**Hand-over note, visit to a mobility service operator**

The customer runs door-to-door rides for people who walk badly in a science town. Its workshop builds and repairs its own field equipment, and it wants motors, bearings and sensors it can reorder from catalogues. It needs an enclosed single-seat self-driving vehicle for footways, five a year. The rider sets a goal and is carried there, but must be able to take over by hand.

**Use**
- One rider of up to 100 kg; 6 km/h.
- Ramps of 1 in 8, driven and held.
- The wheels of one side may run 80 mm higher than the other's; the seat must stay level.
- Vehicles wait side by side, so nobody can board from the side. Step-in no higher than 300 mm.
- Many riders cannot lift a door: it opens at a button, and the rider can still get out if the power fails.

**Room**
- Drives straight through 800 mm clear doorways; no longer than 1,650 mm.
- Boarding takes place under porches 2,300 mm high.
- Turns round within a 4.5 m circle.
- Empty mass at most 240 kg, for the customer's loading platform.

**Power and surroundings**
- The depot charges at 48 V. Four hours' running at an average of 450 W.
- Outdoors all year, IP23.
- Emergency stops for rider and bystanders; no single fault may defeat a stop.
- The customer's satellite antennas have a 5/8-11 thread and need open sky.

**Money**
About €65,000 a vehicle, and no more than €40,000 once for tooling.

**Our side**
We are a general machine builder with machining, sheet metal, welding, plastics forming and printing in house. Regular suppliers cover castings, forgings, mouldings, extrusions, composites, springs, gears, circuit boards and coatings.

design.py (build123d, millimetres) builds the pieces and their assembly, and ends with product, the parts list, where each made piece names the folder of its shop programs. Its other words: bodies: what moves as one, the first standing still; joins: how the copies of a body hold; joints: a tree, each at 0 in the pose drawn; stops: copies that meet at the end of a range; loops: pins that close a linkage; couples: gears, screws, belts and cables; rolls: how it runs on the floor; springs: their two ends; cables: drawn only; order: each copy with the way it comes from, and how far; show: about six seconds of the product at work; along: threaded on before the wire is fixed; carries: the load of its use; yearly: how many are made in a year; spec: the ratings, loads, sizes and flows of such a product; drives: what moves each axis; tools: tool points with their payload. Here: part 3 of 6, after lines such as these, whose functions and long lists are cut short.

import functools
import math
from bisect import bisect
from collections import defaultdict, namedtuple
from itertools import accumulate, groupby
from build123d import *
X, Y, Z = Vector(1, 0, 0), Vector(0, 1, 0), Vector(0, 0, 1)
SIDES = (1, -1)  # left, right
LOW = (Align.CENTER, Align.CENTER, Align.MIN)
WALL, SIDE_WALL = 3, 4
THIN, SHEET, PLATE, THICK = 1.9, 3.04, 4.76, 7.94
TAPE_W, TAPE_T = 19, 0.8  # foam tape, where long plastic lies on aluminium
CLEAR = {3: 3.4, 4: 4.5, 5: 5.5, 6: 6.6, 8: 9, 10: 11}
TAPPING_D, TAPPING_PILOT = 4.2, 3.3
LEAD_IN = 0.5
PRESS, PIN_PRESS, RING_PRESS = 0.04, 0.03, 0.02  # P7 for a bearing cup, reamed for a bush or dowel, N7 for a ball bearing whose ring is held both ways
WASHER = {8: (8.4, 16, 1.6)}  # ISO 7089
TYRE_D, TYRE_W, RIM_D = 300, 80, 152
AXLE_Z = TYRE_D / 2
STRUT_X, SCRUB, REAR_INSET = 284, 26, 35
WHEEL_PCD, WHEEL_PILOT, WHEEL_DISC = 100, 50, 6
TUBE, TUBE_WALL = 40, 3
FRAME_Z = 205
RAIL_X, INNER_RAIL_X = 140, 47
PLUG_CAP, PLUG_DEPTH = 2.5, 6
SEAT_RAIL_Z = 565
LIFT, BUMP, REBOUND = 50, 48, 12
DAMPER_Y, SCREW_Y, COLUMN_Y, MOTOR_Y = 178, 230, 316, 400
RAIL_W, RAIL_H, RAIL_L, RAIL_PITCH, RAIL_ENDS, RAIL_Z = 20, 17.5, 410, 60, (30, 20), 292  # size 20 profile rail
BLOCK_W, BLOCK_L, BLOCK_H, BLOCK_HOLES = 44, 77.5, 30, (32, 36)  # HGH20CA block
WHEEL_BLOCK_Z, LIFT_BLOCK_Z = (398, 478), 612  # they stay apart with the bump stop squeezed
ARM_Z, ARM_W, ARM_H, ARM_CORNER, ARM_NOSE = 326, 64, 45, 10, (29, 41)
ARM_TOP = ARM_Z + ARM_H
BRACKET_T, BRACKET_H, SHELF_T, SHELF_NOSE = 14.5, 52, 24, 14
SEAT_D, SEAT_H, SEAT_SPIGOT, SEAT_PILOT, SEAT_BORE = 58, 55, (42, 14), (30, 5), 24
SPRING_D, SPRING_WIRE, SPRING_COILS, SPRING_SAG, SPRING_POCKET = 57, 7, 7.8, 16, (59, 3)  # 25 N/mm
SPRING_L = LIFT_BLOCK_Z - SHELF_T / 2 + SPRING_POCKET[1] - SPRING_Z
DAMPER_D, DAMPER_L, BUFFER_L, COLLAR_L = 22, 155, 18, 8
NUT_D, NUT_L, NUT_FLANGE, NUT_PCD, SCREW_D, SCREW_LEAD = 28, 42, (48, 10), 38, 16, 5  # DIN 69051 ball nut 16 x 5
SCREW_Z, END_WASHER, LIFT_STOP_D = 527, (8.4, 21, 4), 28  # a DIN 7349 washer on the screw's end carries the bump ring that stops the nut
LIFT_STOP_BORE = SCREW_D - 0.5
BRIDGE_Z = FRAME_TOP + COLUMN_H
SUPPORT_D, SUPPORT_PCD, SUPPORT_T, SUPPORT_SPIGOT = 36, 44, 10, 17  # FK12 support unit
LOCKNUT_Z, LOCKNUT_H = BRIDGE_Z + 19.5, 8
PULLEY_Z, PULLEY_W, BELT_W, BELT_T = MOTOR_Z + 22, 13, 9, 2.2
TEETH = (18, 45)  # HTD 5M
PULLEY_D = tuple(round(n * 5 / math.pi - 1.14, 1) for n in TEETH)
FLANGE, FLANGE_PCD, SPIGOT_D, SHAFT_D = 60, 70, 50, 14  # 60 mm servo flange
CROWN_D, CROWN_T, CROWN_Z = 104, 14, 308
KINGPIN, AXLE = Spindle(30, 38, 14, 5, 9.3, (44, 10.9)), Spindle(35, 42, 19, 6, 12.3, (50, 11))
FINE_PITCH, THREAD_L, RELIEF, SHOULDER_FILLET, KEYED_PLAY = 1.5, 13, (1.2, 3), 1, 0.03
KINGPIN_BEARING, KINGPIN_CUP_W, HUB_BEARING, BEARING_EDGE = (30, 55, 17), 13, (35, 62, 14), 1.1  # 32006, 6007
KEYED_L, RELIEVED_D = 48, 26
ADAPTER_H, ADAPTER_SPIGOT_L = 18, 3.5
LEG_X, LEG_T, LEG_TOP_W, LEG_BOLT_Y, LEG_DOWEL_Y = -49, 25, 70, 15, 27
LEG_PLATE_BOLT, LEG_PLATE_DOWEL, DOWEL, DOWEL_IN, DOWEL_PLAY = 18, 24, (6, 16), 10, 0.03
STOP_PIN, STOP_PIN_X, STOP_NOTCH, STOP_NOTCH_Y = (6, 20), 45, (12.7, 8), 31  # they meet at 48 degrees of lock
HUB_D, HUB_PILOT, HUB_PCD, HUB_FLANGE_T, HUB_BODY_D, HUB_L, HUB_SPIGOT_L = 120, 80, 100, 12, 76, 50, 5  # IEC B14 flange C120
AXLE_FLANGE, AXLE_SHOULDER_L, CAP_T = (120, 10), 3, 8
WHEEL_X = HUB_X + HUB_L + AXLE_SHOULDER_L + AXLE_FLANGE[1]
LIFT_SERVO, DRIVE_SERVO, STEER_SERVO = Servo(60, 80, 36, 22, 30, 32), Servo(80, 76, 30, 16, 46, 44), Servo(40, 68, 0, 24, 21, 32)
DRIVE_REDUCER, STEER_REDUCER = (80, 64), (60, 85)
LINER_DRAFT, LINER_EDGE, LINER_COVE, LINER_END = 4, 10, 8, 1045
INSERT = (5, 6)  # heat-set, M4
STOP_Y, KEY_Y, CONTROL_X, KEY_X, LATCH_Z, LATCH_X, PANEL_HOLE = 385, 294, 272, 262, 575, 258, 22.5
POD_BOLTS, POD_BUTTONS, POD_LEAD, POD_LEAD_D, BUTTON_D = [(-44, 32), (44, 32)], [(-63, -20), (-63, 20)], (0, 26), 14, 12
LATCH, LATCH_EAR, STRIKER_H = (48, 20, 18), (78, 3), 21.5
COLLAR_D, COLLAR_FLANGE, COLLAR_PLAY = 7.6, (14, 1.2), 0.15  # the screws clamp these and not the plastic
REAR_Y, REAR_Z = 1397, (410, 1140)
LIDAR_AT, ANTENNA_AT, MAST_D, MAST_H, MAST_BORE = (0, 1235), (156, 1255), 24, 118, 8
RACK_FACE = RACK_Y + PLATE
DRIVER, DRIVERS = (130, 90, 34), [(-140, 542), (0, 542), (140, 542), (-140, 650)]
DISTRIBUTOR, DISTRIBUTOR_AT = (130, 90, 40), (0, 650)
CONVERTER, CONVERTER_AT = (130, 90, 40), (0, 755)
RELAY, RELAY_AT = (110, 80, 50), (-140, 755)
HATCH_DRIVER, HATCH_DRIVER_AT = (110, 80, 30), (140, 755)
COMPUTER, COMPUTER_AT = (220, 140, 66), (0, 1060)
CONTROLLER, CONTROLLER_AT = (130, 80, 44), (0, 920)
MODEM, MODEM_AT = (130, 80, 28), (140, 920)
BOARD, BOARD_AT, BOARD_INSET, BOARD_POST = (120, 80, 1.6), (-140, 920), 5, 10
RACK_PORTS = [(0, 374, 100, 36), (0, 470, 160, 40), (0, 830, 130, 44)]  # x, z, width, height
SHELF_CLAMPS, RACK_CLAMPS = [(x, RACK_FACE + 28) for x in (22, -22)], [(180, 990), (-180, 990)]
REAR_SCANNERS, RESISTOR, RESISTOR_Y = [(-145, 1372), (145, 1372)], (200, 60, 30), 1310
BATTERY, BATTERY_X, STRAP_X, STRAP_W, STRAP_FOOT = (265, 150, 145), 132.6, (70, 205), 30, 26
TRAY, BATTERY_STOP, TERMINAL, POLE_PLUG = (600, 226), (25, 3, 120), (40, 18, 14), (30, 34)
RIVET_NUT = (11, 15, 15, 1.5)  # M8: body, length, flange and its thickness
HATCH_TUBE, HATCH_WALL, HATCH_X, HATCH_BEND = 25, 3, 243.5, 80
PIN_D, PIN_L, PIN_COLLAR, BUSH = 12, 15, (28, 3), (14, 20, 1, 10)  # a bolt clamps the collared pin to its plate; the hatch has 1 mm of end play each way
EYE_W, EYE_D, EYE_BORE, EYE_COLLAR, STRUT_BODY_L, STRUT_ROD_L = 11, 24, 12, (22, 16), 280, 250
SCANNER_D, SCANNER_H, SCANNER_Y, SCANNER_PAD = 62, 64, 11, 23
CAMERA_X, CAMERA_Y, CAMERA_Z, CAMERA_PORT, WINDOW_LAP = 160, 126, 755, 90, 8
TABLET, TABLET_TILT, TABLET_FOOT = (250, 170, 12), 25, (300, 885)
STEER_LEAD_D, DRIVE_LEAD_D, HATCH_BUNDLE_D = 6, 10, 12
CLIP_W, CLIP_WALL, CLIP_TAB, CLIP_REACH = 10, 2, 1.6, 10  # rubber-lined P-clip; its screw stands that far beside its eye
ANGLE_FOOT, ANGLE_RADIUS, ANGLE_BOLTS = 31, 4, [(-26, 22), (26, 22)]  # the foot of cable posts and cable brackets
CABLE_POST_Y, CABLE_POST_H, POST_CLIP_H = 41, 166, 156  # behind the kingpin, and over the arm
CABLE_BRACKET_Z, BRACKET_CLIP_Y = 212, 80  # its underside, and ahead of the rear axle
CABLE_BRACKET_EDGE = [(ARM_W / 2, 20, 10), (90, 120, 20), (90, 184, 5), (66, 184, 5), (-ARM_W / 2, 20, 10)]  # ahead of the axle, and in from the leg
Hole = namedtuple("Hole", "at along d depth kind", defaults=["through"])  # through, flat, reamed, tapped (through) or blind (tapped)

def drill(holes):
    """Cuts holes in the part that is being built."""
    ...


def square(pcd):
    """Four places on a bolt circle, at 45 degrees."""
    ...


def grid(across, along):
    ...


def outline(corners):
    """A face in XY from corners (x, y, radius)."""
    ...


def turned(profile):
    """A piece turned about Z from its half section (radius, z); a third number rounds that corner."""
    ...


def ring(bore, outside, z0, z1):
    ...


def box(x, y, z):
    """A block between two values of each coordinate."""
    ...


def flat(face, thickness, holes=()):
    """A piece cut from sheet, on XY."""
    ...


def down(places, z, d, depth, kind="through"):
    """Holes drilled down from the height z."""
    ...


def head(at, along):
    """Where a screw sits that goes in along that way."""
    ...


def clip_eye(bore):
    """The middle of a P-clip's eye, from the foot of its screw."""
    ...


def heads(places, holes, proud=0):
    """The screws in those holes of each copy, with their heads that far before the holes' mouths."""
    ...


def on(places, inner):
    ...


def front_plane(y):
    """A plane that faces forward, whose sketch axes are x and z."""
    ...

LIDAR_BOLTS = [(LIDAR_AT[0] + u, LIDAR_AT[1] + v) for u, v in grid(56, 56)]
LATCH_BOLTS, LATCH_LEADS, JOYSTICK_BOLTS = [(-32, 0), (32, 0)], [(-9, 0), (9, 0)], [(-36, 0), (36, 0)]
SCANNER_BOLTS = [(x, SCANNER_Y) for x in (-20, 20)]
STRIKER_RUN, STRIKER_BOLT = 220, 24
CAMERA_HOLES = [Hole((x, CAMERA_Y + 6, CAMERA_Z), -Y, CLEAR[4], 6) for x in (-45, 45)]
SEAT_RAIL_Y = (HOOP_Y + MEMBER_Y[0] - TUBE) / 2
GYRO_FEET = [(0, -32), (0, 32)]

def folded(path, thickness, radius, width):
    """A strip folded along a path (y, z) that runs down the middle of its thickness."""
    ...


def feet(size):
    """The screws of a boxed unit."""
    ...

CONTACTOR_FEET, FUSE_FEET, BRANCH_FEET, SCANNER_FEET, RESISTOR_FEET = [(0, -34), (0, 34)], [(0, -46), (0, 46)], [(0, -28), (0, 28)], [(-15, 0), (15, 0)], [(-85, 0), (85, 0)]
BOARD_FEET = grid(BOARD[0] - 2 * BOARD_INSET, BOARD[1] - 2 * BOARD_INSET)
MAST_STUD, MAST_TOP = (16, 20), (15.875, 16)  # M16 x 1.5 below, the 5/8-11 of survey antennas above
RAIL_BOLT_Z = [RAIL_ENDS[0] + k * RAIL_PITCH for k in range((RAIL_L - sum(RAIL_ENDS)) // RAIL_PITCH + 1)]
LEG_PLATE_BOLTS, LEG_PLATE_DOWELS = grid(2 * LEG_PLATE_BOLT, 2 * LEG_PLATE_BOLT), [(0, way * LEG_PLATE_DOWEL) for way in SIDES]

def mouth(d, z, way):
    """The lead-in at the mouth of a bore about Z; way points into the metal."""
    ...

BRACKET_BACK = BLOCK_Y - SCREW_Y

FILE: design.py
BRACKET_PLAN = [(-ARM_W / 2, BRACKET_BACK, 1), (-ARM_W / 2, -22, 30), (-SHELF_NOSE + 2, DAMPER_Y - SCREW_Y - SHELF_NOSE, 10), (SHELF_NOSE - 2, DAMPER_Y - SCREW_Y - SHELF_NOSE, 10),
                (ARM_W / 2, -22, 30), (ARM_W / 2, BRACKET_BACK, 1)]
NUT_HOLES = down(square(NUT_PCD), SHELF_T / 2, 5, 12, "blind")
BRACKET_DAMPER_HOLE = down([(0, DAMPER_Y - SCREW_Y)], SHELF_T / 2, CLEAR[8], SHELF_T)
BRACKET_BLOCK_HOLES = [Hole((u, BRACKET_BACK - BRACKET_T, v), Y, CLEAR[5], BRACKET_T) for u, v in grid(*BLOCK_HOLES)]


def make_lift_bracket():
    with BuildPart() as part:
        extrude(outline(BRACKET_PLAN), amount=BRACKET_H / 2, both=True)
        for way in SIDES:
            add(box((-ARM_W, ARM_W), (-100, BRACKET_BACK - BRACKET_T), (way * SHELF_T / 2, way * BRACKET_H)), mode=Mode.SUBTRACT)
        drill([Hole((0, 0, -SHELF_T / 2), Z, NUT_D + 0.1, SHELF_T), Hole((0, 0, -SHELF_T / 2), Z, *SPRING_POCKET)] + NUT_HOLES + BRACKET_DAMPER_HOLE + BRACKET_BLOCK_HOLES)
        add(mouth(NUT_D + 0.1, SHELF_T / 2, -1), mode=Mode.SUBTRACT)
    return part.part


SPRING_SEAT_PROFILE = [(SEAT_BORE / 2, -SEAT_PILOT[1]), (SEAT_PILOT[0] / 2 - 0.6, -SEAT_PILOT[1]), (SEAT_PILOT[0] / 2 - 0.1, LEAD_IN - SEAT_PILOT[1]), (SEAT_PILOT[0] / 2 - 0.1, 0),
                       (SEAT_D / 2, 0), (SEAT_D / 2, SEAT_H), (SEAT_SPIGOT[0] / 2, SEAT_H), (SEAT_SPIGOT[0] / 2, SEAT_H + SEAT_SPIGOT[1] - 2),
                       (SEAT_SPIGOT[0] / 2 - 2, SEAT_H + SEAT_SPIGOT[1]), (SEAT_BORE / 2, SEAT_H + SEAT_SPIGOT[1])]


def make_spring_seat():
    return turned(SPRING_SEAT_PROFILE)


def make_coil_spring():
    return ring(SPRING_D - 2 * SPRING_WIRE, SPRING_D, 0, SPRING_L)


def spindle(size, length):
    """The half section of a bearing journal, its relief and its threaded end, from a shoulder at z = 0 up to the nut's face and on to the mouth of the keyed bore."""
    r, tip, relief = size.journal / 2, length + THREAD_L, length - 2
    return [(size.shoulder / 2, 0), (r, 0, SHOULDER_FILLET), (r, relief), (r - RELIEF[0], relief), (r - RELIEF[0], relief + RELIEF[1]), (r, relief + RELIEF[1]), (r, tip - 1), (r - 1, tip),
            (size.shaft / 2 + LEAD_IN, tip), ((size.shaft + KEYED_PLAY) / 2, tip - LEAD_IN)]


def keyway(size, z0, z1):
    return box((0, size.key_to), (-size.key_w / 2, size.key_w / 2), (z0, z1))


CROWN_BACK = CROWN_Z - ARM_Z
KINGPIN_PROFILE = [((KINGPIN.shaft + KEYED_PLAY) / 2, CROWN_BACK), (CROWN_D / 2, CROWN_BACK), (CROWN_D / 2, CROWN_BACK + CROWN_T), (KINGPIN.shoulder / 2, CROWN_BACK + CROWN_T, 2)] + spindle(KINGPIN, ARM_H)
LEG_MID = LEG_X + LEG_T / 2
CROWN_BOLTS, CROWN_DOWELS, CROWN_BORE = [(LEG_MID, way * LEG_BOLT_Y) for way in SIDES], [(LEG_MID, way * LEG_DOWEL_Y) for way in SIDES], (14, 8.5)
CROWN_HOLES = down(CROWN_BOLTS, CROWN_BACK + CROWN_T, CLEAR[8], CROWN_T) + down(CROWN_DOWELS, CROWN_BACK + CROWN_T, DOWEL[0] + 0.1, CROWN_T)
STOP_PIN_HOLES = down([(way * STOP_PIN_X, 0) for way in SIDES], CROWN_BACK + CROWN_T, STOP_PIN[0] - PIN_PRESS, CROWN_T, "reamed")


def make_kingpin():
    with BuildPart() as part:
        add(turned(KINGPIN_PROFILE))
        add(keyway(KINGPIN, CROWN_BACK, ARM_H + THREAD_L), mode=Mode.SUBTRACT)
        drill(CROWN_HOLES + STOP_PIN_HOLES + down(CROWN_BOLTS, CROWN_BACK + CROWN_T, *CROWN_BORE, "flat"))
    return part.part


ADAPTER_HOLES = down(square(FLANGE_PCD), ADAPTER_H, CLEAR[5], ADAPTER_H)
ADAPTER_PLAN = [(u, v, 5) for u, v in ((-FLANGE / 2, -FLANGE / 2), (FLANGE / 2, -FLANGE / 2), (FLANGE / 2, FLANGE / 2), (-FLANGE / 2, FLANGE / 2))]
ADAPTER_SPIGOT_D, ADAPTER_BORE = KINGPIN_BEARING[1] - 0.1, SPIGOT_D + 0.06


def make_steering_adapter():
    """Its spigot stands in the upper bearing's seat, and centres the reducer on the kingpin."""
    with BuildPart() as part:
        add(flat(outline(ADAPTER_PLAN), ADAPTER_H, ADAPTER_HOLES))
        with Locations((0, 0, -ADAPTER_SPIGOT_L)):
            Cylinder(ADAPTER_SPIGOT_D / 2, ADAPTER_SPIGOT_L, align=LOW)
        drill(down([(0, 0)], ADAPTER_H, ADAPTER_BORE, ADAPTER_H + ADAPTER_SPIGOT_L))
    return part.part


LEG_PLATE_T = ARM_Z - CROWN_Z
LEG_PLATE_PLAN = [(LEG_X - REAR_INSET, -LEG_TOP_W / 2, 5), (ARM_W / 2, -LEG_TOP_W / 2, ARM_CORNER), (ARM_W / 2, LEG_TOP_W / 2, ARM_CORNER), (LEG_X - REAR_INSET, LEG_TOP_W / 2, 5)]
LEG_PLATE_HOLES = (down([(x - REAR_INSET, y) for x, y in CROWN_BOLTS], LEG_PLATE_T, CLEAR[8], LEG_PLATE_T)
                   + down([(x - REAR_INSET, y) for x, y in CROWN_DOWELS], LEG_PLATE_T, DOWEL[0] + DOWEL_PLAY, LEG_PLATE_T, "reamed")
                   + down(LEG_PLATE_DOWELS, LEG_PLATE_T, DOWEL[0] - PIN_PRESS, DOWEL_IN, "reamed") + down(LEG_PLATE_BOLTS, LEG_PLATE_T, 8, LEG_PLATE_T, "tapped"))


def make_leg_plate():
    return flat(outline(LEG_PLATE_PLAN), LEG_PLATE_T, LEG_PLATE_HOLES)


LEG_H = CROWN_Z - AXLE_Z
LEG_HUB_HOLES = down(square(HUB_PCD), LEG_T, CLEAR[6], LEG_T)
LEG_TOP_HOLES = ([Hole((way * LEG_BOLT_Y, LEG_H, LEG_T / 2), -Y, 8, 22, "blind") for way in SIDES]
                 + [Hole((way * LEG_DOWEL_Y, LEG_H, LEG_T / 2), -Y, DOWEL[0] - PIN_PRESS, DOWEL_IN, "reamed") for way in SIDES])
LEG_BRACKET_HOLES = [Hole((x, CABLE_BRACKET_Z - AXLE_Z + y, 0), Z, 4, 10, "blind") for x, y in ANGLE_BOLTS]
LEG_BORE = HUB_PILOT + 0.06


def leg_plan():
    with BuildSketch() as plan:
        Circle(HUB_D / 2)
        Polygon((-44, 0), (44, 0), (LEG_TOP_W / 2, LEG_H), (-LEG_TOP_W / 2, LEG_H), align=None)
        fillet(plan.vertices().filter_by_position(Axis.Y, 10, 60), 40)
    return plan.face()


def make_leg():
    with BuildPart() as part:
        add(flat(leg_plan(), LEG_T, LEG_HUB_HOLES + LEG_TOP_HOLES + LEG_BRACKET_HOLES + [Hole((0, 0, 0), Z, LEG_BORE, LEG_T)]))
        add([mouth(LEG_BORE, 0, 1), mouth(LEG_BORE, LEG_T, -1)], mode=Mode.SUBTRACT)
    return part.part


HUB_WEB, HUB_SEAT = 56, HUB_BEARING[1] - RING_PRESS
HUB_PROFILE = [(HUB_SEAT / 2 + LEAD_IN, 0), (HUB_PILOT / 2 - LEAD_IN, 0), (HUB_PILOT / 2, LEAD_IN), (HUB_PILOT / 2, HUB_SPIGOT_L), (HUB_D / 2, HUB_SPIGOT_L),
               (HUB_D / 2, HUB_SPIGOT_L + HUB_FLANGE_T), (HUB_BODY_D / 2, HUB_SPIGOT_L + HUB_FLANGE_T), (HUB_BODY_D / 2, HUB_L), (HUB_SEAT / 2 + LEAD_IN, HUB_L),
               (HUB_SEAT / 2, HUB_L - LEAD_IN), (HUB_SEAT / 2, HUB_L - HUB_BEARING[2]), (HUB_WEB / 2, HUB_L - HUB_BEARING[2]), (HUB_WEB / 2, HUB_BEARING[2]),
               (HUB_SEAT / 2, HUB_BEARING[2]), (HUB_SEAT / 2, LEAD_IN)]
HUB_HOLES = [Hole((x, y, HUB_SPIGOT_L), Z, 6, HUB_FLANGE_T, "tapped") for x, y in square(HUB_PCD)]


def make_hub_housing():
    with BuildPart() as part:
        add(turned(HUB_PROFILE))
        drill(HUB_HOLES)
    return part.part


AXLE_FACE = -AXLE_SHOULDER_L - AXLE_FLANGE[1]
AXLE_PROFILE = [(RELIEVED_D / 2, AXLE_FACE - WHEEL_DISC), (WHEEL_PILOT / 2 - 0.6, AXLE_FACE - WHEEL_DISC), (WHEEL_PILOT / 2 - 0.1, AXLE_FACE - WHEEL_DISC + LEAD_IN), (WHEEL_PILOT / 2 - 0.1, AXLE_FACE),
                (AXLE_FLANGE[0] / 2, AXLE_FACE), (AXLE_FLANGE[0] / 2, -AXLE_SHOULDER_L), (AXLE.shoulder / 2, -AXLE_SHOULDER_L)] + spindle(AXLE, HUB_L)
AXLE_PROFILE += [(d / 2, HUB_L + THREAD_L - KEYED_L) for d in (AXLE.shaft + KEYED_PLAY, RELIEVED_D)]
AXLE_HOLES = [Hole((x, y, AXLE_FACE), Z, 8, AXLE_FLANGE[1], "tapped") for x, y in square(WHEEL_PCD)]


def make_axle():
    with BuildPart() as part:
        add(turned(AXLE_PROFILE))
        add(keyway(AXLE, HUB_L + THREAD_L - KEYED_L, HUB_L + THREAD_L), mode=Mode.SUBTRACT)
        drill(AXLE_HOLES)
    return part.part


BEARING_SPACER = (AXLE.journal + 0.2, AXLE.shoulder, HUB_L - 2 * HUB_BEARING[2])


def make_bearing_spacer():
    return ring(*BEARING_SPACER[:2], 0, BEARING_SPACER[2])


CAP_PROFILE = [(0, -CAP_T), (HUB_D / 2 - 1, -CAP_T), (HUB_D / 2, 1 - CAP_T), (HUB_D / 2, 0), (HUB_PILOT / 2 - 0.1, 0), (HUB_PILOT / 2 - 0.1, 3 - LEAD_IN), (HUB_PILOT / 2 - 0.6, 3), (0, 3)]
CAP_HOLES = [Hole((x, y, -CAP_T), Z, CLEAR[6], CAP_T) for x, y in square(HUB_PCD)]


def make_hub_cap():
    with BuildPart() as part:
        add(turned(CAP_PROFILE))
        drill(CAP_HOLES)
    return part.part


ANGLE_HOLES = down(ANGLE_BOLTS, SHEET, CLEAR[4] + 0.5, SHEET)
REAR_LEG_X = STRUT_X - REAR_INSET + LEG_X
POST_CLIP_HOLE = Hole((-clip_eye(STEER_LEAD_D).X, SHEET, POST_CLIP_H), -Y, CLEAR[4], SHEET)
CABLE_POST_EDGE = [(way * ARM_W / 2, CABLE_POST_H, 8) for way in SIDES]


def bracket_edge(side):
    return [(side * x, z, radius) for x, z, radius in CABLE_BRACKET_EDGE][::side]


def bracket_clip_hole(side):
    return Hole((side * BRACKET_CLIP_Y, 0, REAR_LEG_X - SHELF_CLAMPS[0][0] - clip_eye(DRIVE_LEAD_D).X), Y, CLEAR[4], SHEET)


def sheet_angle(edge, clip_hole):
    """A foot on XY, and a long leg along Z that ends in the given corners (x, z, radius) and carries a P-clip."""
    reach = max(z for _, z, _ in edge)
    with BuildPart() as part:
        add(folded([(ANGLE_FOOT, SHEET / 2), (SHEET / 2, SHEET / 2), (SHEET / 2, reach)], SHEET, ANGLE_RADIUS, 2 * reach))
        extrude(front_plane(0) * outline([(-ARM_W / 2, 0, 0), (ARM_W / 2, 0, 0), *edge]), amount=ANGLE_FOOT, dir=Y, mode=Mode.INTERSECT)
        drill(ANGLE_HOLES + [clip_hole])
    return part.part


def make_cable_post():
    """Stands on a steering arm; the cable is clipped to its top, and the loop rolls on its face."""
    return sheet_angle(CABLE_POST_EDGE, POST_CLIP_HOLE)


def make_left_cable_bracket():
    """Reaches from a rear leg over the motor, and keeps the loop's pull off its plug."""
    return sheet_angle(bracket_edge(1), bracket_clip_hole(1))


def make_right_cable_bracket():
    return sheet_angle(bracket_edge(-1), bracket_clip_hole(-1))


def make_safety_board():
    with BuildSketch() as plan:
        RectangleRounded(*BOARD[:2], 3)
    return flat(plan.face(), BOARD[2], down(BOARD_FEET, BOARD[2], 3.2, BOARD[2]))


def make_tyre():
    middle, half = SCRUB - WHEEL_X, TYRE_W / 2
    with BuildPart() as part:
        with BuildSketch(Plane.XZ):
            add(outline([(RIM_D / 2, middle - 32, 0), (RIM_D / 2 + 9, middle - 32, 0), (112, middle - half - 2, 60), (AXLE_Z, middle - half + 4, 22), (AXLE_Z, middle + half - 4, 22),
                         (112, middle + half + 2, 60), (RIM_D / 2 + 9, middle + 32, 0), (RIM_D / 2, middle + 32, 0)]))
            with Locations(*[(AXLE_Z, middle + z) for z in (-18, -6, 6, 18)]):
                Rectangle(7, 3, mode=Mode.SUBTRACT)
        revolve(axis=Axis.Z)
    return part.part


def make_rim():
    middle, r = SCRUB - WHEEL_X, RIM_D / 2
    with BuildPart() as part:
        add(turned([(r - 6, middle - 36), (r + 8, middle - 36), (r + 8, middle - 32), (r, middle - 32), (r, middle + 32), (r + 8, middle + 32), (r + 8, middle + 36), (r - 6, middle + 36),
                    (r - 12, WHEEL_DISC), (33, WHEEL_DISC), (28, 22), (0, 25), (0, WHEEL_DISC + 2), (WHEEL_PILOT / 2, WHEEL_DISC + 2), (WHEEL_PILOT / 2, 0), (r - 6, 0)]))
        drill(down(square(WHEEL_PCD), WHEEL_DISC, CLEAR[8], WHEEL_DISC) + down([(50, 0), (0, 50), (-50, 0), (0, -50)], WHEEL_DISC, 20, WHEEL_DISC))
    return part.part


def rail_section(play=0):
    half = [(RAIL_W / 2, 0), (RAIL_W / 2, -6), (RAIL_W / 2 - 2.5, -8), (RAIL_W / 2 - 2.5, -11), (RAIL_W / 2, -13), (RAIL_W / 2, -RAIL_H - play)]
    return outline([(x + play, y, 0) for x, y in half] + [(-x - play, y, 0) for x, y in half[::-1]])


RAIL_HOLES = [Hole((0, -9, z), Y, 6, 9) for z in RAIL_BOLT_Z]


def make_profile_rail():
    with BuildPart() as part:
        extrude(rail_section(), amount=RAIL_L, dir=Z)
        drill(RAIL_HOLES + [Hole(h.at, -Y, 9.5, RAIL_H) for h in RAIL_HOLES])
    return part.part


BLOCK_THREADS = [Hole((u, -BLOCK_H, v), Y, 5, 6, "flat") for u, v in grid(*BLOCK_HOLES)]


def make_rail_block():
    with BuildPart() as part:
        add(box((-BLOCK_W / 2, BLOCK_W / 2), (-BLOCK_H, -4.6), (-25.25, 25.25)))
        add(box((1 - BLOCK_W / 2, BLOCK_W / 2 - 1), (1 - BLOCK_H, -4.6), (-BLOCK_L / 2, BLOCK_L / 2)))
        add(Solid.make_cylinder(3, 11, Plane((BLOCK_W / 2 - 1, 7 - BLOCK_H, BLOCK_L / 2 - 7), z_dir=X)))  # grease nipple in the end cap's side port
        extrude(rail_section(0.04), amount=BLOCK_L, both=True, mode=Mode.SUBTRACT)
        drill(BLOCK_THREADS)
    return part.part


SCREW_TOP, SCREW_FLAT = PULLEY_Z + PULLEY_W + 10, 4.5
SCREW_END_THREAD = [Hole((0, 0, SCREW_Z - BRIDGE_Z), Z, 8, 16, "flat")]


def make_ball_screw():
    low, shoulder, thread, top = (z - BRIDGE_Z for z in (SCREW_Z, BRIDGE_Z - SUPPORT_T, LOCKNUT_Z + LOCKNUT_H + 1, SCREW_TOP))
    with BuildPart() as part:
        add(turned([(0, low), (SCREW_D / 2, low), (SCREW_D / 2, shoulder), (6, shoulder), (6, thread), (5, thread), (5, top), (0, top)]))
        add(box((SCREW_FLAT, 6), (-5, 5), (top - 10, top)), mode=Mode.SUBTRACT)
        drill(SCREW_END_THREAD)
    return part.part


def make_end_washer():
    return ring(*END_WASHER[:2], 0, END_WASHER[2])


def make_lift_stop():
    return ring(LIFT_STOP_BORE, LIFT_STOP_D, LIFT_BLOCK_Z + SHELF_T / 2 + NUT_FLANGE[1] + LIFT - BRIDGE_Z, -SUPPORT_T - 0.5)


def make_lower_lift_stop():
    return ring(LIFT_STOP_BORE, END_WASHER[1], 0, LIFT_BLOCK_Z + SHELF_T / 2 + NUT_FLANGE[1] - NUT_L - LIFT - SCREW_Z)


def make_ball_nut():
    with BuildPart() as part:
        add(turned([(SCREW_D / 2 + 0.04, NUT_FLANGE[1] - NUT_L), (NUT_D / 2, NUT_FLANGE[1] - NUT_L), (NUT_D / 2, 0), (NUT_FLANGE[0] / 2, 0), (NUT_FLANGE[0] / 2, NUT_FLANGE[1]),
                    (SCREW_D / 2 + 0.04, NUT_FLANGE[1])]))
        drill(down(square(NUT_PCD), NUT_FLANGE[1], CLEAR[5], NUT_FLANGE[1]))
    return part.part


SUPPORT_BOLT_HOLES = [Hole((x, y, 4 - SUPPORT_T), Z, CLEAR[4], SUPPORT_T - 4) for x, y in square(SUPPORT_PCD)]

def support_sleeve(play=0):
    """The inner rings and spacers of the support unit's pair of angular-contact bearings."""
    r, top = 9.5 + play, LOCKNUT_Z - BRIDGE_Z
    return turned([(6 - 50 * play, -SUPPORT_T), (r, -SUPPORT_T), (r, -4 - play), (r + 3, -4 - play), (r + 3, 12 + play), (r, 12 + play), (r, top), (6 - 50 * play, top)])


def make_support_housing():
    with BuildPart() as part:
        add(box((-22, 22), (-22, 22), (-SUPPORT_T, 0)))
        Cylinder(27, 2 * SUPPORT_T, mode=Mode.INTERSECT)
        Cylinder(SUPPORT_D / 2, SUPPORT_SPIGOT, align=LOW)
        add(support_sleeve(0.04), mode=Mode.SUBTRACT)
        drill(SUPPORT_BOLT_HOLES + [Hole(h.at, -Z, 8, 4) for h in SUPPORT_BOLT_HOLES] + [Hole((0, 0, -SUPPORT_T), Z, 16, 30)])
    return part.part


def make_support_bearings():
    with BuildPart() as part:
        add(support_sleeve())
    return part.part


def make_locknut():
    with BuildPart() as part:
        add(box((-9.5, 9.5), (-9.5, 9.5), (0, LOCKNUT_H)))
        Cylinder(11.5, LOCKNUT_H, align=LOW, mode=Mode.INTERSECT)
        Cylinder(6, LOCKNUT_H, align=LOW, mode=Mode.SUBTRACT)
    return part.part


PULLEY_HUB, SET_SCREW_L = (26, 10), (6, 8)
SET_SCREW_HOLES = [Hole((PULLEY_HUB[0] / 2, 0, z), -X, 4, PULLEY_HUB[0] / 2 - 3, "flat") for z in (-PULLEY_HUB[1] / 2, PULLEY_W + PULLEY_HUB[1] / 2)]


def pulley(size, bore):
    """An HTD 5M pulley with its hub: the small one's hangs below it, the large one's stands above."""
    with BuildPart() as part:
        with BuildSketch():
            Circle(PULLEY_D[size] / 2)
            with PolarLocations(PULLEY_D[size] / 2 - 0.6, TEETH[size]):
                Circle(1.5, mode=Mode.SUBTRACT)
        extrude(amount=PULLEY_W)
        with Locations((0, 0, PULLEY_W if size else -PULLEY_HUB[1])):
            Cylinder(PULLEY_HUB[0] / 2, PULLEY_HUB[1], align=LOW)
        for z in () if size else (0, PULLEY_W - 1):
            add(ring(bore, PULLEY_D[size] + 5, z, z + 1))
        drill([Hole((0, 0, -PULLEY_HUB[1]), Z, bore, 50), SET_SCREW_HOLES[size]])
    return part.part


def make_motor_pulley():
    return pulley(0, SHAFT_D)


def make_screw_pulley():
    return pulley(1, 10)


def make_belt():
    span = MOTOR_Y - SCREW_Y
    with BuildPart() as part:
        with BuildSketch():
            for grow, mode in ((BELT_T, Mode.ADD), (0.02, Mode.SUBTRACT)):
                small, large = (d / 2 + grow for d in PULLEY_D)
                rise = (large - small) / span
                across = math.sqrt(1 - rise ** 2)
                with Locations((0, span)):
                    Circle(small, mode=mode)
                Circle(large, mode=mode)
                Polygon((large * across, large * rise), (small * across, span + small * rise), (-small * across, span + small * rise), (-large * across, large * rise), align=None, mode=mode)
        extrude(amount=BELT_W)
    return part.part


def servo_rotor(servo, shaft):
    """Magnet drum, brake disc and shaft, behind a flange at z = 0."""
    front, tail = -(servo.motor - servo.rotor_l) / 2, -servo.motor - servo.brake - servo.encoder / 3
    with BuildPart() as part:
        add(turned([(0, tail), (4, tail), (4, front - servo.rotor_l), (servo.rotor_d / 2, front - servo.rotor_l), (servo.rotor_d / 2, front), (shaft[0] / 2, front), (shaft[0] / 2, shaft[1]), (0, shaft[1])]))
        if servo.brake:
            add(ring(6, servo.side - 16, -servo.motor - 10, -servo.motor - 6))
    return part.part


def servo_section(servo, z0, z1, shrink=0):
    with BuildPart() as part:
        with BuildSketch(Plane.XY.offset(z0)) as section:
            Rectangle(servo.side - shrink, servo.side - shrink)
            chamfer(section.vertices(), servo.side / 6)
        extrude(amount=z1 - z0)
    return part.part


def servo_stator(servo, shaft_d):
    front = -(servo.motor - servo.rotor_l) / 2
    with BuildPart() as part:
        add(servo_section(servo, -servo.motor, -8))
        with BuildSketch():
            RectangleRounded(servo.side, servo.side, 4)
        extrude(amount=-8)
        drill([Hole((0, 0, 0), -Z, shaft_d + 0.08, -front), Hole((0, 0, front + 0.1), -Z, servo.rotor_d + 1, servo.rotor_l + 0.2), Hole((0, 0, -servo.motor), Z, 8.08, -front)])
    return part.part


def servo_brake(servo):
    with BuildPart() as part:
        add(servo_section(servo, -servo.motor - servo.brake, -servo.motor, 2))
        drill([Hole((0, 0, -servo.motor), -Z, 9, servo.brake), Hole((0, 0, -servo.motor - 5.8), -Z, servo.side - 14, 4.4)])
    return part.part


SOCKET_OUT, SOCKET_L = 4, 15


def socket_z(servo):
    return SOCKET_L / 2 - servo.motor - servo.brake - servo.encoder


def servo_encoder(servo):
    front = -servo.motor - servo.brake
    with BuildPart() as part:
        add(servo_section(servo, front - servo.encoder, front, 4))
        add(box((-8, 8), (0, servo.side / 2 + SOCKET_OUT), (front - servo.encoder, front - servo.encoder + SOCKET_L)))
        drill([Hole((0, 0, front), -Z, 9, servo.encoder / 2)])
    return part.part


MOTOR_THREADS = down(square(FLANGE_PCD), 0, 5, 10, "flat")
MOTOR_FLAT = 6


def make_lift_motor():
    with BuildPart() as part:
        add(servo_stator(LIFT_SERVO, SHAFT_D))
        add(ring(SHAFT_D + 0.08, SPIGOT_D, 0, 3))
        drill(MOTOR_THREADS)
    return part.part


def make_lift_rotor():
    with BuildPart() as part:
        add(servo_rotor(LIFT_SERVO, (SHAFT_D, 30)))
        add(box((MOTOR_FLAT, 8), (-7, 7), (8, 30)), mode=Mode.SUBTRACT)
    return part.part


def make_lift_brake():
    return servo_brake(LIFT_SERVO)


def make_lift_encoder():
    return servo_encoder(LIFT_SERVO)


def reducer_output(size, driven, reach, key_l, play=0):
    """A reducer's carrier and keyed shaft; its flange is at z = 0."""
    (d, length), r = size, driven.shaft / 2 + play
    with BuildPart() as part:
        add(turned([(0, 12 - length - play), (d / 2 - 8 + play, 12 - length - play), (d / 2 - 8 + play, play - 14), (r, play - 14), (r, reach), (0, reach)]))
        if key_l:
            add(box((0, driven.key_to - 0.3), (0.02 - driven.key_w / 2, driven.key_w / 2 - 0.02), (reach - 2 - key_l, reach - 2)))
    return part.part


def reducer_case(size, driven, flange, spigot, holes):
    with BuildPart() as part:
        extrude(flange, amount=CAP_T, dir=-Z)
        add(turned([(0, -size[1]), (size[0] / 2, -size[1]), (size[0] / 2, 0), (spigot / 2, 0), (spigot / 2, 3), (0, 3)]))
        add(reducer_output(size, driven, 10, 0, 0.04), mode=Mode.SUBTRACT)
        drill(holes + [Hole((0, 0, -size[1]), Z, 10, 13)])
    return part.part


STEER_FLANGE_HOLES = [Hole((x, y, -CAP_T), Z, CLEAR[5], CAP_T) for x, y in square(FLANGE_PCD)]


def make_drive_reducer():
    return reducer_case(DRIVE_REDUCER, AXLE, Face(Wire.make_circle(HUB_D / 2)), HUB_PILOT, CAP_HOLES)


def make_drive_shaft():
    return reducer_output(DRIVE_REDUCER, AXLE, 52, 40)


def make_drive_motor():
    return servo_stator(DRIVE_SERVO, 9)


def make_drive_rotor():
    return servo_rotor(DRIVE_SERVO, (9, 11.5))


def make_drive_brake():
    with BuildPart() as part:
        add(servo_brake(DRIVE_SERVO))
        add(Rot(0, 0, -45) * box((-4, 4), (DRIVE_SERVO.side / 2, 64), (-DRIVE_SERVO.motor - 22, -DRIVE_SERVO.motor - 18)))  # hand release
    return part.part


def make_drive_encoder():
    return servo_encoder(DRIVE_SERVO)


def make_steering_reducer():
    return reducer_case(STEER_REDUCER, KINGPIN, outline(ADAPTER_PLAN), SPIGOT_D, STEER_FLANGE_HOLES)


def make_steering_shaft():
    return reducer_output(STEER_REDUCER, KINGPIN, 40, 30)


def make_steering_motor():
    return servo_stator(STEER_SERVO, 8)


def make_steering_rotor():
    return servo_rotor(STEER_SERVO, (8, 11.5))


def make_steering_encoder():
    return servo_encoder(STEER_SERVO)


DAMPER_BORE, DAMPER_CAP, DAMPER_STUD = 16, 10, 14


def make_damper_tube():
    r, floor = DAMPER_D / 2, DAMPER_L - DAMPER_CAP - REBOUND - BUMP - 16
    with BuildPart() as part:
        add(turned([(0, -DAMPER_STUD), (4, -DAMPER_STUD), (4, 0), (r, 0), (r, DAMPER_L), (4.04, DAMPER_L), (4.04, DAMPER_L - DAMPER_CAP), (DAMPER_BORE / 2, DAMPER_L - DAMPER_CAP),
                    (DAMPER_BORE / 2, floor), (0, floor)]))
        for way in SIDES:  # spanner flats
            add(box((way * 9.5, way * r), (-r, r), (4, 16)), mode=Mode.SUBTRACT)
    return part.part


DAMPER_REACH = LIFT_BLOCK_Z - SHELF_T / 2 - ARM_TOP


def make_damper_rod():
    piston, r = DAMPER_L - DAMPER_CAP - REBOUND, DAMPER_BORE / 2 - 0.04
    return turned([(0, piston - 8), (r, piston - 8), (r, piston), (4, piston), (4, DAMPER_REACH - COLLAR_L), (9, DAMPER_REACH - COLLAR_L), (9, DAMPER_REACH), (4, DAMPER_REACH),
                   (4, DAMPER_REACH + SHELF_T + 12), (0, DAMPER_REACH + SHELF_T + 12)])


def make_bump_stop():
    return ring(8, DAMPER_D, 0, BUFFER_L)


def bearing_ring(d, low, high, width):
    """One ring of a bearing, from the diameter of its seat and those of its race at both faces."""
    r, c = d / 2, math.copysign(BEARING_EDGE, low - d)
    return turned([(r + c, 0), (low / 2, 0), (high / 2, width), (r + c, width), (r, width - BEARING_EDGE), (r, BEARING_EDGE)])


HUB_BALLS = (48.5, 8)  # pitch circle and ball


def hub_ring(d, land, play, mode):
    with BuildPart() as part:
        add(bearing_ring(d, land, land, HUB_BEARING[2]))
        with Locations((0, 0, HUB_BEARING[2] / 2)):
            Torus(HUB_BALLS[0] / 2, HUB_BALLS[1] / 2 + play, mode=mode)
    return part.part


def make_hub_inner_ring():
    return hub_ring(HUB_BEARING[0], 43.6, 0, Mode.ADD)


def make_hub_outer_ring():
    return hub_ring(HUB_BEARING[1], 44.2, 0.04, Mode.SUBTRACT)


RACE_D, RACE_TAPER = 40, 0.5


def make_kingpin_cone():
    return bearing_ring(KINGPIN_BEARING[0], RACE_D, RACE_D + RACE_TAPER * KINGPIN_BEARING[2], KINGPIN_BEARING[2])


def make_kingpin_cup():
    return bearing_ring(KINGPIN_BEARING[1], RACE_D + 0.02, RACE_D + 0.02 + RACE_TAPER * KINGPIN_CUP_W, KINGPIN_CUP_W)


def make_ring_nut(size):
    """Slotted for a socket, with a crown that holds its nylon ring."""
    r, (d, height) = size.journal / 2, size.nut
    with BuildPart() as part:
        add(turned([(r, 0), (size.shoulder / 2, 0), (d / 2, 2), (d / 2, height - 3), (d / 2 - 2.5, height - 3), (d / 2 - 2.5, height), (r, height)]))
        with PolarLocations(d / 2, 4):
            Box(4, 5, 2 * height, mode=Mode.SUBTRACT)
    return part.part


def eye():
    with BuildPart() as part:
        Cylinder(EYE_D / 2, EYE_W - 0.2, rotation=(0, 90, 0))
        add(Solid.make_cylinder(4.5, 24, Plane((0, 0, 8))))
        Cylinder(EYE_BORE / 2, EYE_W, rotation=(0, 90, 0), mode=Mode.SUBTRACT)
    return part.part


def make_strut_tube(d, rod):
    with BuildPart() as part:
        add(eye())
        add(turned([(0, 24), (d / 2 - 4, 24), (d / 2, 28), (d / 2, STRUT_BODY_L - 40), (rod / 2 + 3, STRUT_BODY_L - 34), (rod / 2 + 3, STRUT_BODY_L), (rod / 2 + 0.05, STRUT_BODY_L), (rod / 2 + 0.05, 45), (0, 45)]))
    return part.part


def make_strut_rod(rod):
    with BuildPart() as part:
        add(eye())
        add(turned([(0, 20), (rod / 2, 20), (rod / 2, STRUT_ROD_L), (0, STRUT_ROD_L)]))
    return part.part


def make_hinge_bush():
    (d, flange, thickness, length), r = BUSH, PIN_D / 2 + 0.03
    return turned([(r, -thickness), (flange / 2, -thickness), (flange / 2, 0), (d / 2, 0), (d / 2, length - thickness), (r, length - thickness)])


def make_battery():
    with BuildPart() as part:
        Box(*BATTERY, align=LOW)
        fillet(part.edges().filter_by(Axis.X), 6)
        with Locations(*[(0, y, BATTERY[2]) for y in (-TERMINAL[0], TERMINAL[0])]):
            Cylinder(TERMINAL[1] / 2, TERMINAL[2], align=LOW)
    return part.part


def make_pole_plug():
    (d, height), r = POLE_PLUG, TERMINAL[1] / 2
    return turned([(r, 0), (d / 2, 0), (d / 2, height, 4), (0, height), (0, TERMINAL[2]), (r, TERMINAL[2])])


RESISTOR_THREADS = [Hole((x, y, 0), Z, 4, 9, "flat") for x, y in RESISTOR_FEET]


def make_braking_resistor():
    with BuildPart() as part:
        Box(*RESISTOR, align=LOW)
        with Locations((0, 0, RESISTOR[2])), GridLocations(1, 10, 1, 5):
            Box(RESISTOR[0], 4, 8, mode=Mode.SUBTRACT)
        drill(RESISTOR_THREADS)
    return part.part


def boxed(size, fins):
    """A boxed unit on a flange, with terminal strips along its upper and lower edges."""
    width, height, depth = size
    with BuildPart() as part:
        Box(width, height, 3, align=LOW)
        Box(width - 26, height - 20, depth, align=LOW)
        Box(width - 34, height, depth / 2, align=LOW)
        if fins:
            with Locations((0, 0, depth)), GridLocations((width - 30) / fins, 1, fins, 1):
                Box(4, height, depth / 2, mode=Mode.SUBTRACT)
        drill(down(feet(size), 3, CLEAR[4], 3))
    return part.part


def make_servo_driver():
    return boxed(DRIVER, 8)


def make_converter():
    return boxed(CONVERTER, 10)


def make_computer():
    return boxed(COMPUTER, 14)


def make_motion_controller():
    return boxed(CONTROLLER, 6)


def make_distribution_block():
    return boxed(DISTRIBUTOR, 0)


def make_safety_relay():
    return boxed(RELAY, 0)


def make_hatch_driver():
    return boxed(HATCH_DRIVER, 8)


def make_modem():
    return boxed(MODEM, 0)


def footed(places, body):
    """A small unit on a strip with two screws."""
    with BuildPart() as part:
        with BuildSketch():
            SlotCenterToCenter(places[1][1] - places[0][1], 14, rotation=90)
        extrude(amount=3)
        add(body)
        drill(down(places, 3, CLEAR[4], 3))
    return part.part


def make_contactor():
    return footed(CONTACTOR_FEET, Solid.make_cylinder(27, 58))


def make_fuse_holder():
    return footed(FUSE_FEET, box((-17, 17), (-38, 38), (0, 32)))


def make_branch_fuse():
    return footed(BRANCH_FEET, box((-10, 10), (-21, 21), (0, 24)))


def make_charge_diode():
    return footed(BRANCH_FEET, box((-13, 13), (-21, 21), (0, 24)))


def make_gyro():
    return footed(GYRO_FEET, box((-24, 24), (-24, 24), (0, 26)))


def sensor(profile, threads):
    with BuildPart() as part:
        add(turned(profile))
        drill(threads)
    return part.part


FRONT_SCANNER_THREADS = [Hole((x, 0, 0), Z, 4, 9, "flat") for x, _ in SCANNER_BOLTS]
REAR_SCANNER_THREADS = [Hole((x, y, 0), Z, 4, 9, "flat") for x, y in SCANNER_FEET]
LIDAR_THREADS = [Hole((x - LIDAR_AT[0], y - LIDAR_AT[1], 0), Z, 6, 10, "flat") for x, y in LIDAR_BOLTS]
ANTENNA_THREAD = [Hole((0, 0, 0), Z, MAST_TOP[0], MAST_TOP[1] + 2, "flat")]


def make_front_scanner():
    """Hung dome down, it sees from the horizon to the ground half a metre ahead."""
    r = SCANNER_D / 2
    return sensor([(0, 0), (r, 0), (r, 34), (r - 3, 36), (r - 3, SCANNER_H, 24), (0, SCANNER_H)], FRONT_SCANNER_THREADS)


def make_rear_scanner():
    return sensor([(0, 0), (25, 0), (25, 36), (22, 38), (19, 64), (21, 64), (21, 70), (0, 70)], REAR_SCANNER_THREADS)


def make_lidar():
    return sensor([(0, 0), (51.5, 0), (51.5, 20), (49, 20), (49, 56), (51.5, 56), (51.5, 68), (47, 72), (0, 72)], LIDAR_THREADS)


def make_antenna():
    return sensor([(0, 0), (16, 0), (20, 12), (50, 18), (50, 28), (42, 39), (24, 46), (0, 48)], ANTENNA_THREAD)


CAMERA_THREADS = [Hole((h.at[0], 0, 0), Z, 4, 8, "flat") for h in CAMERA_HOLES]


def make_stereo_camera():
    with BuildPart() as part:
        with BuildSketch():
            SlotCenterToCenter(2 * CAMERA_X, 36)
        extrude(amount=28)
        with Locations(*[(side * CAMERA_X, 0, 28) for side in SIDES]):
            Cylinder(12, 12, align=LOW)
        drill(CAMERA_THREADS)
    return part.part


TABLET_THREADS = [Hole((x, 122.5, 0), Z, 4, 6, "flat") for x in (-37.5, 37.5)]


def make_tablet():
    with BuildPart() as part:
        with BuildSketch():
            with Locations((0, TABLET[1] / 2)):
                RectangleRounded(*TABLET[:2], 12)
        extrude(amount=TABLET[2])
        add(box((16 - TABLET[0] / 2, TABLET[0] / 2 - 16), (16, TABLET[1] - 16), (TABLET[2] - 0.5, TABLET[2])), mode=Mode.SUBTRACT)
        drill(TABLET_THREADS)
    return part.part


PANEL_UNIT_L = 42


def panel_unit(face):
    """A unit for a 22 mm panel hole: its face above z = 0, its M22 neck and contact block below."""
    return turned([(0, -PANEL_UNIT_L), (10, -PANEL_UNIT_L), (10, -14), (11, -14), (11, 0), *face])


def make_stop_button():
    return panel_unit([(15, 0), (15, 8), (9, 9), (9, 16), (19, 17), (19, 23), (13, 28), (0, 30)])


def make_nose_button():
    return panel_unit([(15, 0), (15, 4), (11, 4), (11, 7), (0, 7)])


def make_key_switch():
    with BuildPart() as part:
        add(panel_unit([(15, 0), (15, 7), (10, 10), (0, 10)]))
        with BuildSketch(Plane.YZ):
            with Locations((0, 22)):
                RectangleRounded(22, 28, 7)
        extrude(amount=3, both=True)
    return part.part


def make_isolator():
    """Its body lies behind the cover, and its neck takes a nut outside."""
    with BuildPart() as part:
        add(turned([(0, -PANEL_UNIT_L), (22, -PANEL_UNIT_L), (22, -WALL), (11, -WALL), (11, 11), (6, 11), (6, 18), (0, 18)]))
        add(box((-10, 10), (-3, 3), (16, 30)))
    return part.part


def make_charge_inlet():
    return panel_unit([(18, 0), (18, 10), (16, 12), (0, 12)])


def make_tail_lamp():
    return panel_unit([(24, 0), (24, 5), (19, 10), (0, 13)])


PANEL_NUT_H = 6


def make_panel_nut():
    with BuildPart() as part:
        with BuildSketch():
            RegularPolygon(13.5, 8, major_radius=False)
            Circle(11, mode=Mode.SUBTRACT)
        extrude(amount=PANEL_NUT_H)
    return part.part


JOYSTICK_BALL, JOYSTICK_THREADS = (0, 0, 16), [Hole((u, v, 0), Z, 4, 9, "flat") for u, v in JOYSTICK_BOLTS]


def make_joystick_base():
    with BuildPart() as part:
        with BuildSketch():
            RectangleRounded(104, 48, 14)
        extrude(amount=22, taper=6)
        with Locations(JOYSTICK_BALL):
            Sphere(10.05, mode=Mode.SUBTRACT)
        drill(JOYSTICK_THREADS)
    return part.part


def make_joystick_lever():
    with BuildPart() as part:
        Sphere(10)
        add(turned([(0, 0), (4, 0), (4, 15), (16, 16), (8, 34), (6, 46), (12, 58), (15, 90), (14, 106), (9, 113), (0, 115)]))
    return part.part


LATCH_HOLES = down(LATCH_BOLTS, LATCH_EAR[1], CLEAR[4], LATCH_EAR[1])


def make_latch():
    """The striker comes in from above, by a flared mouth."""
    length, width, height = LATCH
    with BuildPart() as part:
        for reach, rise in (LATCH_EAR, (length, height)):
            with BuildSketch():
                RectangleRounded(reach, width, 4)
            extrude(amount=rise)
        with BuildSketch(Plane.YZ.offset(-16)):
            Polygon((-4, 1), (4, 1), (4, height - 4), (7, height), (-7, height), (-4, height - 4), align=None)
        extrude(amount=16 + length / 2, mode=Mode.SUBTRACT)
        drill(LATCH_HOLES)
    return part.part


def make_release_handle():
    with BuildPart() as part:
        add(panel_unit([(15, 0), (15, 4), (5, 4), (5, 18), (0, 18)]))
        with BuildSketch(Plane.XY.offset(16)):
            SlotOverall(56, 14)
        extrude(amount=8)
    return part.part


BUTTON_L = 12


def make_pod_button():
    r = BUTTON_D / 2
    return turned([(0, -BUTTON_L), (r - 1, -BUTTON_L), (r + 0.5, -WALL), (r, -WALL), (r, 0), (r + 1.5, 0), (r + 1.5, 2), (r - 1, 2), (r - 1, 4, 1), (0, 4)])


STRIKER_HOLES = down([(0, way * STRIKER_BOLT) for way in SIDES], 2, 5, 2)


def make_striker():
    out = LATCH_X - HATCH_X - LATCH[2] / 2 * math.tan(math.radians(LINER_DRAFT))
    with BuildPart() as part:
        add(box((-7, out + 2), (-STRIKER_BOLT - 7, STRIKER_BOLT + 7), (0, 2)))
        with BuildSketch(Plane.YZ.offset(out - 2)):
            with Locations((0, STRIKER_H / 2 + 0.25)):
                RectangleRounded(20, STRIKER_H - 0.5, 3)
                RectangleRounded(12, STRIKER_H - 8.5, 1, mode=Mode.SUBTRACT)
        extrude(amount=4)
        with BuildSketch():  # slots, to set it to its latch
            with Locations(*[h.at[:2] for h in STRIKER_HOLES]):
                SlotCenterToCenter(3, 4.6)
        extrude(amount=2, mode=Mode.SUBTRACT)
    return part.part


# Fasteners
def hexagon(across, z0, z1):
    with BuildPart() as part:
        with BuildSketch(Plane.XY.offset(z0)):
            RegularPolygon(across / 2, 6, major_radius=False)
        extrude(amount=z1 - z0)
    return part.part


def screw(d, length, crown, key=0):
    """A screw from the half section of its head, with a hexagon socket."""
    top = max(z for _, z in crown)
    with BuildPart() as part:
        add(turned([(0, -length), (d / 2 - 0.5, -length), (d / 2, 0.5 - length), (d / 2, 0), *crown, (0, top)]))
        if key:
            add(hexagon(key, 0.45 * top, top), mode=Mode.SUBTRACT)
    return part.part


@functools.cache
def make_cap_screw(d, length):
    r, key = {3: (2.75, 2.5), 4: (3.5, 3), 5: (4.25, 4), 6: (5, 5), 8: (6.5, 6)}[d]
    return screw(d, length, [(r, 0), (r, 0.9 * d), (r - 0.1 * d, d)], key)


@functools.cache
def make_button_screw(d, length):
    r, key = {4: (3.8, 2.5), 6: (5.25, 4)}[d]
    return screw(d, length, [(r, 0), (r, 0.08 * d), (0.9 * r, 0.22 * d), (0.46 * r, 0.55 * d)], key)


@functools.cache
def make_tapping_screw(length):
    return screw(TAPPING_D, length, [(4, 0), (4, 1.4), (2.3, 3.1)], 2.5)


def make_set_screw(length):
    with BuildPart() as part:
        add(turned([(0, -length), (1.55, -length), (2, 0.48 - length), (2, 0), (0, 0)]))
        add(hexagon(2, -2, 0), mode=Mode.SUBTRACT)
    return part.part


@functools.cache
def make_nut(d, across, height, collar=0):
    with BuildPart() as part:
        add(hexagon(across, 0, height))
        if collar:
            Cylinder(0.46 * across, height + collar, align=LOW)
        Cylinder(d / 2, 3 * height + collar, mode=Mode.SUBTRACT)
    return part.part


def make_standoff(d, length, stud):
    with BuildPart() as part:
        add(hexagon({3: 5.5, 6: 10}[d], 0, length))
        add(Solid.make_cylinder(d / 2, stud, Plane((0, 0, -stud))))
        drill(down([(0, 0)], length, d, min(2.5 * d, length - 3)))
    return part.part


def make_collar(wall):
    (flange, thickness), bore = COLLAR_FLANGE, 6.4
    return turned([(bore / 2, -wall - COLLAR_PLAY), (COLLAR_D / 2, -wall - COLLAR_PLAY), (COLLAR_D / 2, 0), (flange / 2, 0), (flange / 2, thickness), (bore / 2, thickness)])


def make_tape(run):
    with BuildPart() as part:
        with Locations((0, sum(run) / 2)):
            Box(TAPE_W, run[1] - run[0], TAPE_T, align=LOW)
    return part.part


def make_tube_plug(side=TUBE, wall=TUBE_WALL, hole=0):
    bore = side - 2 * wall
    with BuildPart() as part:
        with BuildSketch():
            RectangleRounded(side, side, 2)
        extrude(amount=PLUG_CAP)
        with BuildSketch():
            RectangleRounded(bore, bore, 3)
            RectangleRounded(bore - 4, bore - 4, 1, mode=Mode.SUBTRACT)
        extrude(amount=-PLUG_DEPTH)
        if hole:
            Cylinder(hole / 2, 2 * PLUG_CAP, mode=Mode.SUBTRACT)
    return part.part


def make_grommet(width, height, corner, sheet):
    """Lines an opening in a sheet that lies under z = 0: flange, sleeve and bead."""
    with BuildPart() as part:
        for grow, z0, z1, mode in ((3, 0, 1, Mode.ADD), (0, -sheet, 0, Mode.ADD), (0.5, -sheet - 1, -sheet, Mode.ADD), (-1, -sheet - 1, 1, Mode.SUBTRACT)):
            with BuildSketch(Plane.XY.offset(z0)):
                if 2 * corner < min(width, height):
                    RectangleRounded(width + 2 * grow, height + 2 * grow, corner + grow)
                elif width > height:
                    SlotOverall(width + 2 * grow, height + 2 * grow)
                else:
                    Circle(corner + grow)
            extrude(amount=z1 - z0, mode=mode)
    return part.part


def make_port_grommet(k):
    _, _, width, height = RACK_PORTS[k]
    return make_grommet(width, height, height / 2, PLATE)


CLAMP_THREAD = [Hole((0, 0, 0), Z, 4, 10, "flat")]


def make_cable_clamp(height, bore):
    with BuildPart() as part:
        add(turned([(0, 0), (7, 0), (7, 12), (4, 16), (4, height), (0, height)]))
        with Locations((0, 0, height)):
            Cylinder(bore / 2 + 2.5, 10, rotation=(90, 0, 0))
            Cylinder(bore / 2, 10, rotation=(90, 0, 0), mode=Mode.SUBTRACT)
        drill(CLAMP_THREAD)
    return part.part


def make_cable_clip(bore):
    with BuildPart() as part:
        add(box((-CLIP_W / 2, clip_eye(bore).X), (-CLIP_W / 2, CLIP_W / 2), (0, CLIP_TAB)))
        with Locations(clip_eye(bore)):
            Cylinder(bore / 2 + CLIP_WALL, CLIP_W, rotation=(90, 0, 0))
            Cylinder(bore / 2, CLIP_W, rotation=(90, 0, 0), mode=Mode.SUBTRACT)
        drill(down([(0, 0)], CLIP_TAB, CLEAR[4], CLIP_TAB))
    return part.part


def make_washer(d):
    return ring(*WASHER[d][:2], 0, WASHER[d][2])


def make_insert():
    return ring(4, INSERT[0], -INSERT[1], 0)


def make_rivet_nut():
    d, length, flange, thickness = RIVET_NUT
    return turned([(4, -length), (d / 2, -length), (d / 2, 0), (flange / 2, 0), (flange / 2, thickness), (4, thickness)])


def make_dowel(d, length):
    with BuildPart() as part:
        Cylinder(d / 2, length, align=LOW)
        chamfer(part.edges().filter_by(GeomType.CIRCLE), LEAD_IN)
    return part.part


# Where each copy stands, and what it moves with
PLACES, BODIES = defaultdict(list), defaultdict(list)
HERE = [Location()]


def fit(body, frame, pieces):
    for name, spots in pieces.items():
        for spot in spots:
            PLACES[name].append(frame * spot)
            BODIES[body].append(f"{name}-{len(PLACES[name])}")


def at(origin, x_dir=X, z_dir=Z):
    return [Location(Plane(origin, x_dir=x_dir, z_dir=z_dir))]


def up(*heights):
    return [Pos(0, 0, z) for z in heights]


def on_axle(x, way=1):
    """Places on a wheel's axle, x out from its upright axis, facing outward or inward."""
    return at((x, 0, AXLE_Z), Y, X * way)


def clipped(name, hole, toward):
    """The foot screws of a cable post or bracket, and the P-clip on its end with screw and nut."""
    clip = at(hole.at, toward, -hole.along)
    return {"Angle screw, thread lock": heads(HERE, ANGLE_HOLES), name: clip, "Clip screw": on(clip, up(CLIP_TAB)), "Clip nut": on(clip, [head((0, 0, -SHEET), Z)])}


def on_rack(*spots):
    return [at((x, RACK_FACE, z), -X, Y)[0] for x, z in spots]


def on_rear_cover(*spots):
    return [at((x, REAR_Y + WALL, z), -X, Y)[0] for x, z in spots]


FRAME_MID = FRAME_Z + TUBE / 2
SEAT_RAILS = [at((side * RAIL_X, SEAT_RAIL_Y, SEAT_RAIL_Z), Y, X * side)[0] for side in SIDES]
